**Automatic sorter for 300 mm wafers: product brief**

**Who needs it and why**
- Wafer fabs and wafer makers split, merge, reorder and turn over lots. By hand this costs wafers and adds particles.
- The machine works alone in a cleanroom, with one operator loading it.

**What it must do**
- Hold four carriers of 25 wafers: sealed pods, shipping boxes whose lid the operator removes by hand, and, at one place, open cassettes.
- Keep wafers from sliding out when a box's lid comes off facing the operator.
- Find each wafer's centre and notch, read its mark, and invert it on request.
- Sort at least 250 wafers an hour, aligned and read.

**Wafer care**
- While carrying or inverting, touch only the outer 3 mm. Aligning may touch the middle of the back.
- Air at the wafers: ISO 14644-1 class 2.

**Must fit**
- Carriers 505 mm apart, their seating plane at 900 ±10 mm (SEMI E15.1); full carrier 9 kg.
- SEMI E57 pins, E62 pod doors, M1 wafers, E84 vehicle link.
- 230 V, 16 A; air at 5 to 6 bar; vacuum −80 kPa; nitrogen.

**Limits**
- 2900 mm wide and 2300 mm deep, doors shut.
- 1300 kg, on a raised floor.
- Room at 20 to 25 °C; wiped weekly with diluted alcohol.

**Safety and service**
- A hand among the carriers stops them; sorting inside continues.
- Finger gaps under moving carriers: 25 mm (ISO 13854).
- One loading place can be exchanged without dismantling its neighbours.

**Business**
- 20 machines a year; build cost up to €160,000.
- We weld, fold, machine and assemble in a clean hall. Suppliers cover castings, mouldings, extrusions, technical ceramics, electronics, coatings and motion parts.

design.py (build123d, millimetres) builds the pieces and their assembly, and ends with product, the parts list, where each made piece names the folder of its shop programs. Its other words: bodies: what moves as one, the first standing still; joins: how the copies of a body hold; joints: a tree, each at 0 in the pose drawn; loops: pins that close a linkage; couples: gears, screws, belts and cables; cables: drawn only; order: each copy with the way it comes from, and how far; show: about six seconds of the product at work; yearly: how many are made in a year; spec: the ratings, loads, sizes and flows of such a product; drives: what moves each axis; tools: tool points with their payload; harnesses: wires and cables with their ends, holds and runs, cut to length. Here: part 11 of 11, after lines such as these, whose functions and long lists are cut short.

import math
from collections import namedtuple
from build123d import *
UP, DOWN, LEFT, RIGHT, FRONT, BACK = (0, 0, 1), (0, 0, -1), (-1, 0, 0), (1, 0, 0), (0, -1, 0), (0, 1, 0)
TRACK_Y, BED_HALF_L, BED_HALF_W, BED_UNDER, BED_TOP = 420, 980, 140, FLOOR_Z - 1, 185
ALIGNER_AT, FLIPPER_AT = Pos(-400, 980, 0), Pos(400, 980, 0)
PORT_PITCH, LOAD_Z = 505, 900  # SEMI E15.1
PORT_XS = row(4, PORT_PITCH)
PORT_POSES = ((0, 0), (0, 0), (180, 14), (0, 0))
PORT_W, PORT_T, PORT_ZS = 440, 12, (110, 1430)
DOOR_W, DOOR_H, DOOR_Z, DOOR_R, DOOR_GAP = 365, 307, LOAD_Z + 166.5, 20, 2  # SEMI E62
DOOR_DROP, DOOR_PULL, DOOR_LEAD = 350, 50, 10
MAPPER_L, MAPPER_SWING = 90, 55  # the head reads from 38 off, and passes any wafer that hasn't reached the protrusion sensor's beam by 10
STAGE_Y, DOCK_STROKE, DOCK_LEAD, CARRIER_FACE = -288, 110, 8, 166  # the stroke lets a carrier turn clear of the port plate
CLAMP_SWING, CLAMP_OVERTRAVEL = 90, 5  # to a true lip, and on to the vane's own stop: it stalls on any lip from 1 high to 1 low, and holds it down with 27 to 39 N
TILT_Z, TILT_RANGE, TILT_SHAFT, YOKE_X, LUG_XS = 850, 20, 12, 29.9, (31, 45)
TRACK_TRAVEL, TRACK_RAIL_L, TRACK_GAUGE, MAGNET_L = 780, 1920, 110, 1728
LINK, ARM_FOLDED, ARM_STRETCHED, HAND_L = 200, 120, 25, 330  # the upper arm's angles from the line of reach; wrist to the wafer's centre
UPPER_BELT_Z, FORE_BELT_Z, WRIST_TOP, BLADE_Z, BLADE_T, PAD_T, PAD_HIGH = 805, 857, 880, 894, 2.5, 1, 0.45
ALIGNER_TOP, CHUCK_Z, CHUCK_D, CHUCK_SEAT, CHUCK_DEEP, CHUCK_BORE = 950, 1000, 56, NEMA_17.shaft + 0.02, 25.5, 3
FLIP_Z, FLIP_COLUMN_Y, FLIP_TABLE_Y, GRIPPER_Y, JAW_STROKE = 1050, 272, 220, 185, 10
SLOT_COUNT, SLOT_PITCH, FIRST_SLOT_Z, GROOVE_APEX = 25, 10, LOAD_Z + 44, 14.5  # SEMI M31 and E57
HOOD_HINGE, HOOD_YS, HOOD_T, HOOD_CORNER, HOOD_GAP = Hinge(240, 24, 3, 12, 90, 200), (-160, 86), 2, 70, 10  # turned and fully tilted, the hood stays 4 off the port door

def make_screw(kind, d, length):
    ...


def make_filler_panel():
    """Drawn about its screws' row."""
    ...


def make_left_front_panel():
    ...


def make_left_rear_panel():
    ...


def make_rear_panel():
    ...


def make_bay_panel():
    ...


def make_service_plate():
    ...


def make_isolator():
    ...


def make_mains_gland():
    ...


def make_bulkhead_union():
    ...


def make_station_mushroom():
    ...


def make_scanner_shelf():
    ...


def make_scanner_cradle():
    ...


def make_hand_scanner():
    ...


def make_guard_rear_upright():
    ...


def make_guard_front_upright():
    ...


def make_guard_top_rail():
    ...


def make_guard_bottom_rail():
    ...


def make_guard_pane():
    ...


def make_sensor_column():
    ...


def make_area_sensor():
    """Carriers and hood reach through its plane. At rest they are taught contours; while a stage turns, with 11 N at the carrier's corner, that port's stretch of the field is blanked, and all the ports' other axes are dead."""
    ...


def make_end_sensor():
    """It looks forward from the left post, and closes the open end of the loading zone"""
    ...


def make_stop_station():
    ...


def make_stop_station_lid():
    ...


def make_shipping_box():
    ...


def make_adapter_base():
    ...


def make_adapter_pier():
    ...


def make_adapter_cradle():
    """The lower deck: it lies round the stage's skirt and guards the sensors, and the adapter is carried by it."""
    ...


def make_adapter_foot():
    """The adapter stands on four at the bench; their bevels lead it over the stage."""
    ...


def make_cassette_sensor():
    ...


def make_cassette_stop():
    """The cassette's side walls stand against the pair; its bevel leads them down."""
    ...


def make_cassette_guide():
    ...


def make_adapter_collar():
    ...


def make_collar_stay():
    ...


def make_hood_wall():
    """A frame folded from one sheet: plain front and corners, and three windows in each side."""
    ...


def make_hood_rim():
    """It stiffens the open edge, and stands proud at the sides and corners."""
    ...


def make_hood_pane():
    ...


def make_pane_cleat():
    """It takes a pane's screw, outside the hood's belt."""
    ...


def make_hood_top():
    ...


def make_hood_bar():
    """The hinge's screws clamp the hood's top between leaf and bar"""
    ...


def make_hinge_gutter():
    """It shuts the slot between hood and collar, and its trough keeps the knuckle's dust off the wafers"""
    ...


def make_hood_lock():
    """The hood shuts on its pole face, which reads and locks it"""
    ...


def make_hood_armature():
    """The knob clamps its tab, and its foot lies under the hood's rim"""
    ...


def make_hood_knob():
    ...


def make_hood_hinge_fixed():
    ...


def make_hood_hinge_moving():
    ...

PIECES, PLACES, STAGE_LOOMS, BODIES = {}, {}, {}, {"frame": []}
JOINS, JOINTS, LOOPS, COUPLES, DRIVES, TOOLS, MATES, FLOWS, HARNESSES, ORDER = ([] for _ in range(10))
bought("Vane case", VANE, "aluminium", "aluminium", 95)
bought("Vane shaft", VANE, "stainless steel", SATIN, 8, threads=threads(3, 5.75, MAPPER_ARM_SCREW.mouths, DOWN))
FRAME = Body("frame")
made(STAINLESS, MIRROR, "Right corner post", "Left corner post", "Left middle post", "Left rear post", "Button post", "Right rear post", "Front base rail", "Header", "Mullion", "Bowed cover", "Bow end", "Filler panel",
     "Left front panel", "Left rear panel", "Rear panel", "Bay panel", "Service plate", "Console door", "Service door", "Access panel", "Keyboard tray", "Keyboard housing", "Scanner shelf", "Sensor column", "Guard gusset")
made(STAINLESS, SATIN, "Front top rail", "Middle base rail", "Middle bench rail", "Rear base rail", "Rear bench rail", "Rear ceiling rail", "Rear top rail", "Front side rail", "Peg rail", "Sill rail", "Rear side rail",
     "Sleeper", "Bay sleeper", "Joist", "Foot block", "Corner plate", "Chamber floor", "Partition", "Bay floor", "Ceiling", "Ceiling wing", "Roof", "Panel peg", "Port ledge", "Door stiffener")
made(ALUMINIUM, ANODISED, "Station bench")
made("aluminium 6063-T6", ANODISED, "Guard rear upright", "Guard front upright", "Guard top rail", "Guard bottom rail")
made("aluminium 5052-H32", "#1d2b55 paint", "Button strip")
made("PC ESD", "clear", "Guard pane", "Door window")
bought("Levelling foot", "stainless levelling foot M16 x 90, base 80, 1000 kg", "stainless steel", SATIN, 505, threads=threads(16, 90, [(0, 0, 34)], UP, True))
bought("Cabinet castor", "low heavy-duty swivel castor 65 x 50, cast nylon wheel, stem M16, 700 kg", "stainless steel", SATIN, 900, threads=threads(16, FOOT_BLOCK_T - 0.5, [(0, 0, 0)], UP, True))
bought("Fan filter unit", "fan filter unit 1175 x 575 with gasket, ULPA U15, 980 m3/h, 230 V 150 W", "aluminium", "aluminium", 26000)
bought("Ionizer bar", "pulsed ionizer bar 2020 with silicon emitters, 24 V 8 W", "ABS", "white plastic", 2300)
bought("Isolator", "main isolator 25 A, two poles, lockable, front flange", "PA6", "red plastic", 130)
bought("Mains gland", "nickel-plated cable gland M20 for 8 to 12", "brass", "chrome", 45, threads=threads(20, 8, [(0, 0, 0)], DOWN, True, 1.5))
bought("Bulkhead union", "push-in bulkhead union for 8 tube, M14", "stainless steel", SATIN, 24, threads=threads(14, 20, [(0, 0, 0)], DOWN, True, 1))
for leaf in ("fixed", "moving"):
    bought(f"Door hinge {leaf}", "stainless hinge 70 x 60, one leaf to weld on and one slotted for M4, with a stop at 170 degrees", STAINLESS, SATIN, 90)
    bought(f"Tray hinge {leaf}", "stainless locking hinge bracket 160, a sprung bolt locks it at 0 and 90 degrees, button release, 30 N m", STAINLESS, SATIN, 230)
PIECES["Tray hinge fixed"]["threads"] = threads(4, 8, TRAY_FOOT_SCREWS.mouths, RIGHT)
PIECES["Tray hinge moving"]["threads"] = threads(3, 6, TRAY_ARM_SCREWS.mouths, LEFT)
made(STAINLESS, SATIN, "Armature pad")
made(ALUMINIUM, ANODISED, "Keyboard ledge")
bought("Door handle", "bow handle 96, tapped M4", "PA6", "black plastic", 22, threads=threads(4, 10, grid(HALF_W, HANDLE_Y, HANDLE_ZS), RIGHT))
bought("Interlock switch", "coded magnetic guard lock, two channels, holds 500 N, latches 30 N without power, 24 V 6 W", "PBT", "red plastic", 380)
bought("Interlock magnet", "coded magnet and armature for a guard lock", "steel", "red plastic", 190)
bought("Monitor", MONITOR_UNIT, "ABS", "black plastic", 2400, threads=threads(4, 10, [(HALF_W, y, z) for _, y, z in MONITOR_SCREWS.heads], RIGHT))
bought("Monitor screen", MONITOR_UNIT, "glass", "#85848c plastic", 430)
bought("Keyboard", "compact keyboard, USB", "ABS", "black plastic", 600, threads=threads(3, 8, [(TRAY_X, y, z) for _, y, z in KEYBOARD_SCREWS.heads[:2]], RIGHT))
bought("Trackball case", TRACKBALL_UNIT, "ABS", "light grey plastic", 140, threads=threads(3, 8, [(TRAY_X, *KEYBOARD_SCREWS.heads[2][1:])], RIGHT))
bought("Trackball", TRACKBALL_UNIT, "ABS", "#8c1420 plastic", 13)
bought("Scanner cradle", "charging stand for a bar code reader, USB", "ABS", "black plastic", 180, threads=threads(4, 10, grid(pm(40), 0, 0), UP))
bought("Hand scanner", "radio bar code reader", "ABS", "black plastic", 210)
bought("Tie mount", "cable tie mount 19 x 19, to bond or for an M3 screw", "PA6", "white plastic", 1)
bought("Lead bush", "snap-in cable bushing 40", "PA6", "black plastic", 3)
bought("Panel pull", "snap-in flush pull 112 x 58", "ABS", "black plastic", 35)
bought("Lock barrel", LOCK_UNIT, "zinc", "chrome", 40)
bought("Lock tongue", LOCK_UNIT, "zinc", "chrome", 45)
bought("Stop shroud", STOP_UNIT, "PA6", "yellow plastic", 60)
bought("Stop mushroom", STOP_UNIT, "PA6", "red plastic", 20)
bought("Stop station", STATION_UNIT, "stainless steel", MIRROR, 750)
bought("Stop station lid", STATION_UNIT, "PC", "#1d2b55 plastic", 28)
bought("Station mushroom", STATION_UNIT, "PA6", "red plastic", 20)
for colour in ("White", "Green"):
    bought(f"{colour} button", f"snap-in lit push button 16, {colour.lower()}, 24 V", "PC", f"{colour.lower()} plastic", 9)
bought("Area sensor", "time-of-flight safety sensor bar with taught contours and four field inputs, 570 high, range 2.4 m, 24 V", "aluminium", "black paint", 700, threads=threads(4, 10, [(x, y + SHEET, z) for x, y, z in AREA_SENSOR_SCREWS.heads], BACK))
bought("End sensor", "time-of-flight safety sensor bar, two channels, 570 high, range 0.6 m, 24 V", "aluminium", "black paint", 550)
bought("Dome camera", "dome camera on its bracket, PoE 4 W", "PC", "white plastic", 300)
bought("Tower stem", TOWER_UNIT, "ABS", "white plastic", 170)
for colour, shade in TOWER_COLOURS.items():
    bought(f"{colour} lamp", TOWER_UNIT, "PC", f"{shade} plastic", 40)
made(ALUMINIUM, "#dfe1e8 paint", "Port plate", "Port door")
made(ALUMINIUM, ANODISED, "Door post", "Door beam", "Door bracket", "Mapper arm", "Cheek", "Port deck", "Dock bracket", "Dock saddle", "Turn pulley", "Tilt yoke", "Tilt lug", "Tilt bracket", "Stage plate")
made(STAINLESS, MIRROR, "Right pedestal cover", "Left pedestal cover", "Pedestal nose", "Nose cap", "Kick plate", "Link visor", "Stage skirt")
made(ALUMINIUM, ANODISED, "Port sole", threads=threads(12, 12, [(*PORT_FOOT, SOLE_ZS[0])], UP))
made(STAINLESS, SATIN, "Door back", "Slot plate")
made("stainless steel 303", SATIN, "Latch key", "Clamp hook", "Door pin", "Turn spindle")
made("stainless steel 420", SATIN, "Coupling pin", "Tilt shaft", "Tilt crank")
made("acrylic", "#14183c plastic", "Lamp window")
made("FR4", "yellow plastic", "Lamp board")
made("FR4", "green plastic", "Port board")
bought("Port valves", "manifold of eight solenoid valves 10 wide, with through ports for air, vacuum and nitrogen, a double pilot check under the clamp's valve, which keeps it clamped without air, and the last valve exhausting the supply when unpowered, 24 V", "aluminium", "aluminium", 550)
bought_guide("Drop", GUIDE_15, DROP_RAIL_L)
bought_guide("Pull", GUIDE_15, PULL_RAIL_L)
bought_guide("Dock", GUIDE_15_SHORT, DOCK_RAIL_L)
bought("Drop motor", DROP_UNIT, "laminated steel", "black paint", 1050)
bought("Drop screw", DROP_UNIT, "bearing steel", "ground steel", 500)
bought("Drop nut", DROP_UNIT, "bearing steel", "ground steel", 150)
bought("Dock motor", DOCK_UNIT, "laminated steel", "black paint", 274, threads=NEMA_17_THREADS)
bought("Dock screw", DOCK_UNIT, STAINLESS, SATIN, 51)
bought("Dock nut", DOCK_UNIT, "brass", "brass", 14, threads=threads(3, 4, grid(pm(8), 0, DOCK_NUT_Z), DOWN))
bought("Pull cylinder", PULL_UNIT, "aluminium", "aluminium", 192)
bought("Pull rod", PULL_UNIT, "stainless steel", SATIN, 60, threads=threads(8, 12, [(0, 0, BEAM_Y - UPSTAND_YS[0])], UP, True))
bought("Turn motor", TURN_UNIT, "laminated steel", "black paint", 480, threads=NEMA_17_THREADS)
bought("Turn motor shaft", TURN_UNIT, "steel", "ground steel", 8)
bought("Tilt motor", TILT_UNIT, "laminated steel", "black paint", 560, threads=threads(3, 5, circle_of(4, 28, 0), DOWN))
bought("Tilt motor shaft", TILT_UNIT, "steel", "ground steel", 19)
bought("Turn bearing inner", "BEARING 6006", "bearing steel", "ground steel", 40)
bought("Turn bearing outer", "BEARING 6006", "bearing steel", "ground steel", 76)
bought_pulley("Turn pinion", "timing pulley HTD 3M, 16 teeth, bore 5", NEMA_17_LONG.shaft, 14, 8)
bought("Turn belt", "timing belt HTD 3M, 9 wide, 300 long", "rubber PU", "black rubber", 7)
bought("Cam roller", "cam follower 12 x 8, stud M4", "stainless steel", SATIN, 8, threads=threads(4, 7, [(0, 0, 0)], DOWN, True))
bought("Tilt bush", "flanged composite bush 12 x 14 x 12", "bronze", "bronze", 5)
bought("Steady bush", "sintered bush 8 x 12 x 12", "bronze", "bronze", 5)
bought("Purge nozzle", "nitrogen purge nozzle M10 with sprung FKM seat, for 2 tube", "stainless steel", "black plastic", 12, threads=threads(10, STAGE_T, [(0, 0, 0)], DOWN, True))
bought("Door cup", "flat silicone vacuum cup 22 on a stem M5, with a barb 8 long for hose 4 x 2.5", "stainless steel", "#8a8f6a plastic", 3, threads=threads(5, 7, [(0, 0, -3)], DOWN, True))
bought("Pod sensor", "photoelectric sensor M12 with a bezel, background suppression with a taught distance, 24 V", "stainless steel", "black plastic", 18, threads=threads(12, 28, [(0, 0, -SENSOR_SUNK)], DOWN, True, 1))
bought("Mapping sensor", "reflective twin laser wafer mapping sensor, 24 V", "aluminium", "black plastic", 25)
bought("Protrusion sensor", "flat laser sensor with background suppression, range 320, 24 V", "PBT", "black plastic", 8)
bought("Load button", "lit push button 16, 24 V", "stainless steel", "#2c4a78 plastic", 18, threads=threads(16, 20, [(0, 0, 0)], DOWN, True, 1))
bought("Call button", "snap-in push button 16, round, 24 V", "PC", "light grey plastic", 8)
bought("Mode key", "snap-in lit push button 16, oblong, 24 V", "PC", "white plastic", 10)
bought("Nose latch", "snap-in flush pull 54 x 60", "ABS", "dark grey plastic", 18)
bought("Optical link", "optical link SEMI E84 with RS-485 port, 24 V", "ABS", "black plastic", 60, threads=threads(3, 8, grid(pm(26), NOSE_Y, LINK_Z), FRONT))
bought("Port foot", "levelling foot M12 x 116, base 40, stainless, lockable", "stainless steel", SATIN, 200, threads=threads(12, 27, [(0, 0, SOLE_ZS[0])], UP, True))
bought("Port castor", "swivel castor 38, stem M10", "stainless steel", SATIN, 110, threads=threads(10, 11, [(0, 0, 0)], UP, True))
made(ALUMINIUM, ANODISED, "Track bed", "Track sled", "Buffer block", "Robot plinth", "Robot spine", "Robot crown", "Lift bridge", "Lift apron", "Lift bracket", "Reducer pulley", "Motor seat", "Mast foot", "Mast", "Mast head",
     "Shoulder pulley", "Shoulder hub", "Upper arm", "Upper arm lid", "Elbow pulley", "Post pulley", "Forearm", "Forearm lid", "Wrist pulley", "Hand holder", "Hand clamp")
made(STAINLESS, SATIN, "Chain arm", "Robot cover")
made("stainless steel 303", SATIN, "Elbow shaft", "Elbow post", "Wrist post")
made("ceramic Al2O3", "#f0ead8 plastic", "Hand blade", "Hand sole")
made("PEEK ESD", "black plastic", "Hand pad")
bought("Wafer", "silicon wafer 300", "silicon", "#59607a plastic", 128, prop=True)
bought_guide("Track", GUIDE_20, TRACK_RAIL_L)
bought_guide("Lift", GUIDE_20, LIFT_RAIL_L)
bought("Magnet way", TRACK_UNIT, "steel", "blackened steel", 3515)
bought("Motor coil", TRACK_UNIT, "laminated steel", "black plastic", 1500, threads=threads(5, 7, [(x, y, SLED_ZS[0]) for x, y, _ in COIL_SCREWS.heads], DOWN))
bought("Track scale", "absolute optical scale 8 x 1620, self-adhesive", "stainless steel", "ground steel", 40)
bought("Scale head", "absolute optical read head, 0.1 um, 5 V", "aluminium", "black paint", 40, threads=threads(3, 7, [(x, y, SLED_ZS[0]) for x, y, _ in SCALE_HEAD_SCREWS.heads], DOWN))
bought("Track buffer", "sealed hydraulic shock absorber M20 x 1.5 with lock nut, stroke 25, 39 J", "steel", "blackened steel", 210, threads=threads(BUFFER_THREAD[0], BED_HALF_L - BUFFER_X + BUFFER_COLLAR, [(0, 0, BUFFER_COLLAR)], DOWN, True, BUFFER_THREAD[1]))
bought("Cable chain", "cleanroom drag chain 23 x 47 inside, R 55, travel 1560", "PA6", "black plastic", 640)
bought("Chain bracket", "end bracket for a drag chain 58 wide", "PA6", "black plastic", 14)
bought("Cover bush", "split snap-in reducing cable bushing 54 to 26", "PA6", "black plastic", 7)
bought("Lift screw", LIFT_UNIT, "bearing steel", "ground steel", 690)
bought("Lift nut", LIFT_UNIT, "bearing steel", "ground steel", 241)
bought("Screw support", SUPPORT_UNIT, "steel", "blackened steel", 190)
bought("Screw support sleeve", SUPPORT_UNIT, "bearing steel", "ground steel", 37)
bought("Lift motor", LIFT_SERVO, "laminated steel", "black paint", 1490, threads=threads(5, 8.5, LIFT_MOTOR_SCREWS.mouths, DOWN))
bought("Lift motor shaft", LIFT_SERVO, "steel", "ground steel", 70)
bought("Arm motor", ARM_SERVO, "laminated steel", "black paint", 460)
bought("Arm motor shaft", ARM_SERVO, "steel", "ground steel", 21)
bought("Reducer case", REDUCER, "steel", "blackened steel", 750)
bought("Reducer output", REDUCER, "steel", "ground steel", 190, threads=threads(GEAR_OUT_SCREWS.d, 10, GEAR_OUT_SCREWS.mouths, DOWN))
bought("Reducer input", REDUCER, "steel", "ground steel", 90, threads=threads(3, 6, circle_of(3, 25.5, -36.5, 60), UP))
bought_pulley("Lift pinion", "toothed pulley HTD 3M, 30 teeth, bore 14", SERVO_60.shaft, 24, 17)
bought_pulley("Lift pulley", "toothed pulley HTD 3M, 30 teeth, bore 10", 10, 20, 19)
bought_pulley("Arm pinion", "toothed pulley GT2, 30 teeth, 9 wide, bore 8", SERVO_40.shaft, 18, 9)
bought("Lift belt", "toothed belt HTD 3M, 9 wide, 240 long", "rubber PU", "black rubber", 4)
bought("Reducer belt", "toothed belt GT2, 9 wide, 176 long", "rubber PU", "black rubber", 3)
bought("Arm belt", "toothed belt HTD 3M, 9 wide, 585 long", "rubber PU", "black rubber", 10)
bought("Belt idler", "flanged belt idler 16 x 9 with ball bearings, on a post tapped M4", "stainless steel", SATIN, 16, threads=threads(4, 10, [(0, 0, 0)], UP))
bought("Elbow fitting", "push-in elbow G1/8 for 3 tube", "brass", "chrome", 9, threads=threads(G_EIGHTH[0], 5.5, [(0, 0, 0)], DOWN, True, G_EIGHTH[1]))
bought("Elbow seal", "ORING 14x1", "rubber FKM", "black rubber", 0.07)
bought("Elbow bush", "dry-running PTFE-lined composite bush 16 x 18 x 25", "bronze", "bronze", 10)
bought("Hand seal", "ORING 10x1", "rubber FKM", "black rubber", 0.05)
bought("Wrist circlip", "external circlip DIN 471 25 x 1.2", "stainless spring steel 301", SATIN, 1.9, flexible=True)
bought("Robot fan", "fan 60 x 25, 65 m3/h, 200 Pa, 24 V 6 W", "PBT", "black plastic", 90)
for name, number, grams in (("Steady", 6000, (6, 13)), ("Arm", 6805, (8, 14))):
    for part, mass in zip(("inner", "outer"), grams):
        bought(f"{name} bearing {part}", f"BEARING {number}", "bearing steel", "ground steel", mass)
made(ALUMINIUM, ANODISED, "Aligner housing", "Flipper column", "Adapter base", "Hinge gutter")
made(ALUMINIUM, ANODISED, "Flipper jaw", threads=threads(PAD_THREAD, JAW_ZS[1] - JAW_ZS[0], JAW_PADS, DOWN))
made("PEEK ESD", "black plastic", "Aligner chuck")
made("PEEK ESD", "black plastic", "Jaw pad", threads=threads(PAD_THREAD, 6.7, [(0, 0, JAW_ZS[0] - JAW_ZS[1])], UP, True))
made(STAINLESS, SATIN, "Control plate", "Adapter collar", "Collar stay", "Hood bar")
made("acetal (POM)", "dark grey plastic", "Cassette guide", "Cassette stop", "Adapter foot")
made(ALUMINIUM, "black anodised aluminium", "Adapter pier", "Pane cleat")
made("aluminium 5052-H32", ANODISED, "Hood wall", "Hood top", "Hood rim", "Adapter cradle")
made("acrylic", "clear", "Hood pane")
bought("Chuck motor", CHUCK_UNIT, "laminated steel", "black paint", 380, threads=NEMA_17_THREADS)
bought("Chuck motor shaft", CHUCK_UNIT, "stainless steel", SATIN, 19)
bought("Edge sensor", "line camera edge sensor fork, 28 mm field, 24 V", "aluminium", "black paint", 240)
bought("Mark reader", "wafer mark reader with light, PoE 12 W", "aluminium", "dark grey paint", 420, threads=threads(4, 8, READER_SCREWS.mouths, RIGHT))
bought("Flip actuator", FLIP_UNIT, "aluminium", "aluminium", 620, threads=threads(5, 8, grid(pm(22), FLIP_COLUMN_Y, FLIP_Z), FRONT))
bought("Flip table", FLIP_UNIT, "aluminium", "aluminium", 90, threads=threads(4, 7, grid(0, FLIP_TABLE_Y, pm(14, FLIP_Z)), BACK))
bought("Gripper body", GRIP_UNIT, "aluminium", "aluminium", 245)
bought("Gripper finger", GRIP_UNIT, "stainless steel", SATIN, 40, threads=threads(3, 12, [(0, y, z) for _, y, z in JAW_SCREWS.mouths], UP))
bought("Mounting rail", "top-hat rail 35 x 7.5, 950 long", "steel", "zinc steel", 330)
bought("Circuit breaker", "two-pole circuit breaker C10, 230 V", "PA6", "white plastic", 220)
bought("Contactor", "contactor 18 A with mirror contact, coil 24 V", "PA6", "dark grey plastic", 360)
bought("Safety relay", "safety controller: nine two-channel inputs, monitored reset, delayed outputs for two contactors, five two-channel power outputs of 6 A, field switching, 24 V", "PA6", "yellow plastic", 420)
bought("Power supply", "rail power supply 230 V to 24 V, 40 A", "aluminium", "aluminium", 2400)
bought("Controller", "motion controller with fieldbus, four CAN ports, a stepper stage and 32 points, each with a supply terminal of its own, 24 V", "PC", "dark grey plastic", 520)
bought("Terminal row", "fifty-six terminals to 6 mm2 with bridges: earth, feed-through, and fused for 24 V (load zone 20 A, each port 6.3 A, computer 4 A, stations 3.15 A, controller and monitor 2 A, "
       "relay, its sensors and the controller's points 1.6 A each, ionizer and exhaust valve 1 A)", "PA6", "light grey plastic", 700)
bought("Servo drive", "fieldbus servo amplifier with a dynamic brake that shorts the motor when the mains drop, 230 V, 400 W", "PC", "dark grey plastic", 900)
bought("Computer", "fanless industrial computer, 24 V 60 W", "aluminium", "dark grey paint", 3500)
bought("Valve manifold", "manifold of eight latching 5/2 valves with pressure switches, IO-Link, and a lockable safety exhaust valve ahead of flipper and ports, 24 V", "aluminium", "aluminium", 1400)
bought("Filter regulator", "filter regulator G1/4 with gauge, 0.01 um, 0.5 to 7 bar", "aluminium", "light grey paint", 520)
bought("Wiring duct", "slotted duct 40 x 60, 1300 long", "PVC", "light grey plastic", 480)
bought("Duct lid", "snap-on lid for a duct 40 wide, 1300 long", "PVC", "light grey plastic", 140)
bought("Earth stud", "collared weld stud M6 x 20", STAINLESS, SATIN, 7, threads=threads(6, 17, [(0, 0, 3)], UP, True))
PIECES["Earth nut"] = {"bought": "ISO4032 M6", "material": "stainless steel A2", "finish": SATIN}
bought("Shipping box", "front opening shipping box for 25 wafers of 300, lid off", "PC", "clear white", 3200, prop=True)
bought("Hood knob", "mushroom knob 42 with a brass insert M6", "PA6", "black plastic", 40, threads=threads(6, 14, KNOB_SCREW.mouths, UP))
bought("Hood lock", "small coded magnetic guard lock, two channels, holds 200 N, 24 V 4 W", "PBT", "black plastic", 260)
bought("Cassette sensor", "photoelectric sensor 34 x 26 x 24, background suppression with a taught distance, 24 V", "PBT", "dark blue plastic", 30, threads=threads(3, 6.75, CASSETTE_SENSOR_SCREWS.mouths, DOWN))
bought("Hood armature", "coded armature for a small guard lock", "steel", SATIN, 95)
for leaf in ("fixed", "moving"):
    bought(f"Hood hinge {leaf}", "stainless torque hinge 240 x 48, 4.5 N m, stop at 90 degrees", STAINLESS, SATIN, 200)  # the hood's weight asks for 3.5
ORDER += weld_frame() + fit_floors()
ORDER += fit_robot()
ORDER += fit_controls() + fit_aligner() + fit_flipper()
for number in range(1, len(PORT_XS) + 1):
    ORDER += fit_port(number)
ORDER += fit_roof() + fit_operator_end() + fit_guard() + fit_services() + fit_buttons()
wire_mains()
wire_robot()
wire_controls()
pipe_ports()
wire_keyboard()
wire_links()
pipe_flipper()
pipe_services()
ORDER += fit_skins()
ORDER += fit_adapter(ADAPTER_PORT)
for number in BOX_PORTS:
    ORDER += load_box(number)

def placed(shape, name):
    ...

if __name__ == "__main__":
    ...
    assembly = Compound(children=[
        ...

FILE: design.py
        *placed(make_scanner_shelf(), "Scanner shelf"),  # Scanner shelf
        *placed(make_scanner_cradle(), "Scanner cradle"),  # Scanner cradle
        *placed(make_hand_scanner(), "Hand scanner"),  # Hand scanner
        *placed(make_left_front_panel(), "Left front panel"),  # Left front panel
        *placed(make_left_rear_panel(), "Left rear panel"),  # Left rear panel
        *placed(make_filler_panel(), "Filler panel"),  # Filler panel
        *placed(make_rear_panel(), "Rear panel"),  # Rear panel
        *placed(make_bay_panel(), "Bay panel"),  # Bay panel
        *placed(make_service_plate(), "Service plate"),  # Service plate
        *placed(make_isolator(), "Isolator"),  # Isolator
        *placed(make_mains_gland(), "Mains gland"),  # Mains gland
        *placed(make_bulkhead_union(), "Bulkhead union"),  # Bulkhead union
        *placed(make_guard_rear_upright(), "Guard rear upright"),  # Guard rear upright
        *placed(make_guard_bottom_rail(), "Guard bottom rail"),  # Guard bottom rail
        *placed(make_guard_pane(), "Guard pane"),  # Guard pane
        *placed(make_guard_front_upright(), "Guard front upright"),  # Guard front upright
        *placed(make_guard_top_rail(), "Guard top rail"),  # Guard top rail
        *placed(make_sensor_column(), "Sensor column"),  # Sensor column
        *placed(make_area_sensor(), "Area sensor"),  # Area sensor
        *placed(make_end_sensor(), "End sensor"),  # End sensor
        *placed(make_stop_station(), "Stop station"),  # Stop station
        *placed(make_stop_station_lid(), "Stop station lid"),  # Stop station lid
        *placed(make_station_mushroom(), "Station mushroom"),  # Station mushroom
        *placed(make_adapter_base(), "Adapter base"),  # Adapter base
        *placed(make_cassette_guide(), "Cassette guide"),  # Cassette guide
        *placed(make_cassette_sensor(), "Cassette sensor"),  # Cassette sensor
        *placed(make_cassette_stop(), "Cassette stop"),  # Cassette stop
        *placed(make_adapter_pier(), "Adapter pier"),  # Adapter pier
        *placed(make_adapter_cradle(), "Adapter cradle"),  # Adapter cradle
        *placed(make_adapter_foot(), "Adapter foot"),  # Adapter foot
        *placed(make_adapter_collar(), "Adapter collar"),  # Adapter collar
        *placed(make_collar_stay(), "Collar stay"),  # Collar stay
        *placed(make_hood_hinge_fixed(), "Hood hinge fixed"),  # Hood hinge fixed
        *placed(make_hood_hinge_moving(), "Hood hinge moving"),  # Hood hinge moving
        *placed(make_hood_wall(), "Hood wall"),  # Hood wall
        *placed(make_hood_top(), "Hood top"),  # Hood top
        *placed(make_hood_rim(), "Hood rim"),  # Hood rim
        *placed(make_hood_pane(), "Hood pane"),  # Hood pane
        *placed(make_pane_cleat(), "Pane cleat"),  # Pane cleat
        *placed(make_hood_bar(), "Hood bar"),  # Hood bar
        *placed(make_hinge_gutter(), "Hinge gutter"),  # Hinge gutter
        *placed(make_hood_lock(), "Hood lock"),  # Hood lock
        *placed(make_hood_armature(), "Hood armature"),  # Hood armature
        *placed(make_hood_knob(), "Hood knob"),  # Hood knob
        *placed(make_shipping_box(), "Shipping box"),  # Shipping box
        *placed(make_screw("Button", 3, 5), "Button screw M3x5"),  # Button screw M3x5
        *placed(make_screw("Button", 3, 6), "Button screw M3x6"),  # Button screw M3x6
        *placed(make_screw("Button", 3, 8), "Button screw M3x8"),  # Button screw M3x8
        *placed(make_screw("Button", 3, 10), "Button screw M3x10"),  # Button screw M3x10
        *placed(make_screw("Button", 3, 12), "Button screw M3x12"),  # Button screw M3x12
        *placed(make_screw("Button", 4, 8), "Button screw M4x8"),  # Button screw M4x8
        *placed(make_screw("Button", 4, 10), "Button screw M4x10"),  # Button screw M4x10
        *placed(make_screw("Button", 4, 12), "Button screw M4x12"),  # Button screw M4x12
        *placed(make_screw("Button", 4, 16), "Button screw M4x16"),  # Button screw M4x16
        *placed(make_screw("Button", 5, 20), "Button screw M5x20"),  # Button screw M5x20
        *placed(make_screw("Button", 6, 10), "Button screw M6x10"),  # Button screw M6x10
        *placed(make_screw("Button", 6, 16), "Button screw M6x16"),  # Button screw M6x16
        *placed(make_screw("Button", 6, 20), "Button screw M6x20"),  # Button screw M6x20
        *placed(make_screw("Button", 6, 25), "Button screw M6x25"),  # Button screw M6x25
        *placed(make_screw("Button", 6, 50), "Button screw M6x50"),  # Button screw M6x50
        *placed(make_screw("Cap", 3, 8), "Cap screw M3x8"),  # Cap screw M3x8
        *placed(make_screw("Cap", 3, 10), "Cap screw M3x10"),  # Cap screw M3x10
        *placed(make_screw("Cap", 3, 12), "Cap screw M3x12"),  # Cap screw M3x12
        *placed(make_screw("Cap", 3, 14), "Cap screw M3x14"),  # Cap screw M3x14
        *placed(make_screw("Cap", 3, 16), "Cap screw M3x16"),  # Cap screw M3x16
        *placed(make_screw("Cap", 3, 30), "Cap screw M3x30"),  # Cap screw M3x30
        *placed(make_screw("Cap", 4, 10), "Cap screw M4x10"),  # Cap screw M4x10
        *placed(make_screw("Cap", 4, 12), "Cap screw M4x12"),  # Cap screw M4x12
        *placed(make_screw("Cap", 4, 16), "Cap screw M4x16"),  # Cap screw M4x16
        *placed(make_screw("Cap", 4, 20), "Cap screw M4x20"),  # Cap screw M4x20
        *placed(make_screw("Cap", 4, 25), "Cap screw M4x25"),  # Cap screw M4x25
        *placed(make_screw("Cap", 4, 35), "Cap screw M4x35"),  # Cap screw M4x35
        *placed(make_screw("Cap", 4, 40), "Cap screw M4x40"),  # Cap screw M4x40
        *placed(make_screw("Cap", 4, 50), "Cap screw M4x50"),  # Cap screw M4x50
        *placed(make_screw("Cap", 4, 90), "Cap screw M4x90"),  # Cap screw M4x90
        *placed(make_screw("Cap", 5, 12), "Cap screw M5x12"),  # Cap screw M5x12
        *placed(make_screw("Cap", 5, 14), "Cap screw M5x14"),  # Cap screw M5x14
        *placed(make_screw("Cap", 5, 16), "Cap screw M5x16"),  # Cap screw M5x16
        *placed(make_screw("Cap", 5, 20), "Cap screw M5x20"),  # Cap screw M5x20
        *placed(make_screw("Cap", 5, 25), "Cap screw M5x25"),  # Cap screw M5x25
        *placed(make_screw("Cap", 5, 50), "Cap screw M5x50"),  # Cap screw M5x50
        *placed(make_screw("Cap", 6, 20), "Cap screw M6x20"),  # Cap screw M6x20
        *placed(make_screw("Cap", 6, 25), "Cap screw M6x25"),  # Cap screw M6x25
        *placed(make_screw("Cap", 6, 40), "Cap screw M6x40"),  # Cap screw M6x40
        *placed(make_screw("Set", 3, 4), "Set screw M3x4"),  # Set screw M3x4
        *placed(make_screw("Set", 3, 5), "Set screw M3x5"),  # Set screw M3x5
        *placed(make_screw("Set", 4, 8), "Set screw M4x8"),  # Set screw M4x8
    ])


def reach_for(distance):
    """The turn of the upper arm that brings the wafer's centre so far from the robot's axis."""
    return round(math.degrees(math.acos((distance - HAND_L) / (2 * LINK))) - ARM_FOLDED, 2)


def lift_for(z):
    """The lift that brings the wafer's underside to this height."""
    return round(z - (BLADE_Z + BLADE_T + PAD_HIGH), 1)


ALIGNER_X, ALIGNER_Y, _ = ALIGNER_AT.position
TARGET_Z, HOVER = FIRST_SLOT_Z + 19 * SLOT_PITCH, 3
TURNED, LEANING = PORT_POSES[2]
MATES += [["Stage plate-4", "load port", (PORT_XS[3], STAGE_Y, LOAD_Z), UP], ["Port door-4", "port door", (PORT_XS[3], -PORT_T, DOOR_Z), FRONT]]  # the four ports are alike

product = {
    "name": "Automatic wafer sorter, four 300 mm load ports",
    "yearly": 20,
    "pieces": PIECES,
    "bodies": BODIES,
    "joins": JOINS,
    "joints": JOINTS,
    "loops": LOOPS,
    "couples": COUPLES,
    "drives": DRIVES,
    "tools": TOOLS,
    # Supplies and loads; in brackets, the harness that reaches them.
    # 230 V, 16 A from the site: gland, isolator (Mains lead), three breakers C10 (Feed). The site's earth ends on a stud of the frame; a second stud feeds the earth terminals, and these the control plate's stud.
    #   Breaker 1: three fan filter units, 2 A. Breaker 2: the 24 V supply, 4.5 A. Breaker 3: two contactors in series, four servo drives, 5 A (Mains, Contactor links).
    #   Drive 1: track coil 3 A, scale head, robot fan. Drive 2: lift motor 2.8 A and its brake. Drives 3 and 4: swing and reach motors, 1 A each. Each encoder has its own screened pair (Robot).
    # 24 V, 40 A from the rail supply, by fused terminals; all loads together take 36 A (Controls):
    #   Computer 2.5 A: camera, mark reader, scanner, monitor (Controls); keyboard and trackball on the monitor's hub (Keyboard, Trackball case); controller (Network).
    #   Controller 2.5 A: chuck motor, edge sensor, valve manifold, tower, start and pause buttons, the ports' CAN bus (Controls); end switches of flipper and gripper (Flipper); servo drives (Bus).
    #   Safety relay 2.5 A: both stop buttons, the guard locks of both doors, the access panel and the adapter's hood, area and end sensors, reset and unlock buttons (Controls). It has two zones.
    #     Chamber: on a stop button or an open guard the controller brakes the robot; then the contactors cut the servo drives, the chuck's stepper stage and the exhaust valve, 2 A. Only the reset button closes them again.
    #     Loading: four outputs, 3.2 A each, feed the ports' drop, dock and tilt motors, their brakes and the dump valves, and a fifth, 3.2 A, the turn motors and their brakes.
    #     All five fall with the chamber, or on a hand in either sensor's field, while the enclosed robot works on.
    #     On the controller's request the relay first cuts the four outputs, and only then blanks that port's stretch of the field, for 4 seconds at most: a false request leaves nothing but the turn alive.
    #   Monitor 0.9 A, ionizer 0.4 A, and the logic, sensors and valves of four port boards, 2 A each at most (Controls).
    #   Port board: drop and turn motors with their brakes, dock motor, optical link, call button, mode key (Deck); tilt motor with its brake, three seating sensors (on port 1 one, and two cassette sensors), the clamp's end switches, the hood's lock (Stage);
    #   pod and mapping sensors, end switches of door cylinder, keys and mapper (Door); solenoid valves (Valves); lamp board, load button, protrusion sensor (Lamps).
    # Air 5 bar, nitrogen 2 bar and vacuum -80 kPa from the site: unions (Services), regulators (Regulator), valve manifold, port valves (Controls).
    #   Air: hand (Robot); flipper, gripper (Flipper); keys, mapper, door cylinder (Door); clamp (Stage). Nitrogen: purge nozzles (Stage). Vacuum: chuck (Controls); door cups (Door).
    "cables": [],
    "harnesses": HARNESSES,
    "order": ORDER,
    "show": [
        {"move": {"hood": HOOD_HINGE.swing}, "seconds": 1},
        {"move": {"clamp 3": CLAMP_SWING, "clamp 2": CLAMP_SWING, "swing": 180, "track": ALIGNER_X - TRACK_TRAVEL, "lift": lift_for(CHUCK_Z + HOVER), "tilt 3": -LEANING}, "seconds": 2},
        {"move": {"turn 3": -TURNED, "reach": reach_for(ALIGNER_Y - TRACK_Y), "flip": 180}, "seconds": 3},
        {"move": {"dock 3": DOCK_STROKE, "dock 2": DOCK_STROKE, "chuck": 360, "right jaw": JAW_STROKE, "left jaw": JAW_STROKE, "tilt 4": TILT_RANGE}, "seconds": 2},
        {"move": {"left key 3": -90, "right key 3": -90, "reach": 0}, "seconds": 0.6},
        {"move": {"door pull 3": DOOR_PULL, "swing": 0, "track": PORT_XS[2] - TRACK_TRAVEL}, "seconds": 1.1},
        {"move": {"door drop 3": -45}, "seconds": 0.4},
        {"move": {"mapper 3": -MAPPER_SWING}, "seconds": 0.4},
        {"move": {"door drop 3": -300, "lift": lift_for(TARGET_Z + HOVER)}, "seconds": 2.2},
        {"move": {"mapper 3": 0}, "seconds": 0.4},
        {"move": {"door drop 3": -DOOR_DROP}, "seconds": 0.5},
        {"move": {"reach": reach_for(TRACK_Y - STAGE_Y - DOCK_STROKE)}, "seconds": 1},
        {"move": {"lift": lift_for(TARGET_Z)}, "seconds": 0.4},
    ],
    "spec": {"grams": 1150000, "size": [2606, 2068, 2291], "volts": 230, "watts": 3500, "bar": 6, "wafer": 300, "range_c": [20, 25], "mates": MATES, "flows": FLOWS,
             "wetted": ["Hand blade-1", "Hand sole-1", "Hand pad-1", "Aligner chuck-1", "Jaw pad-1", "Purge nozzle-1"], "meets": ["N2"]},
}
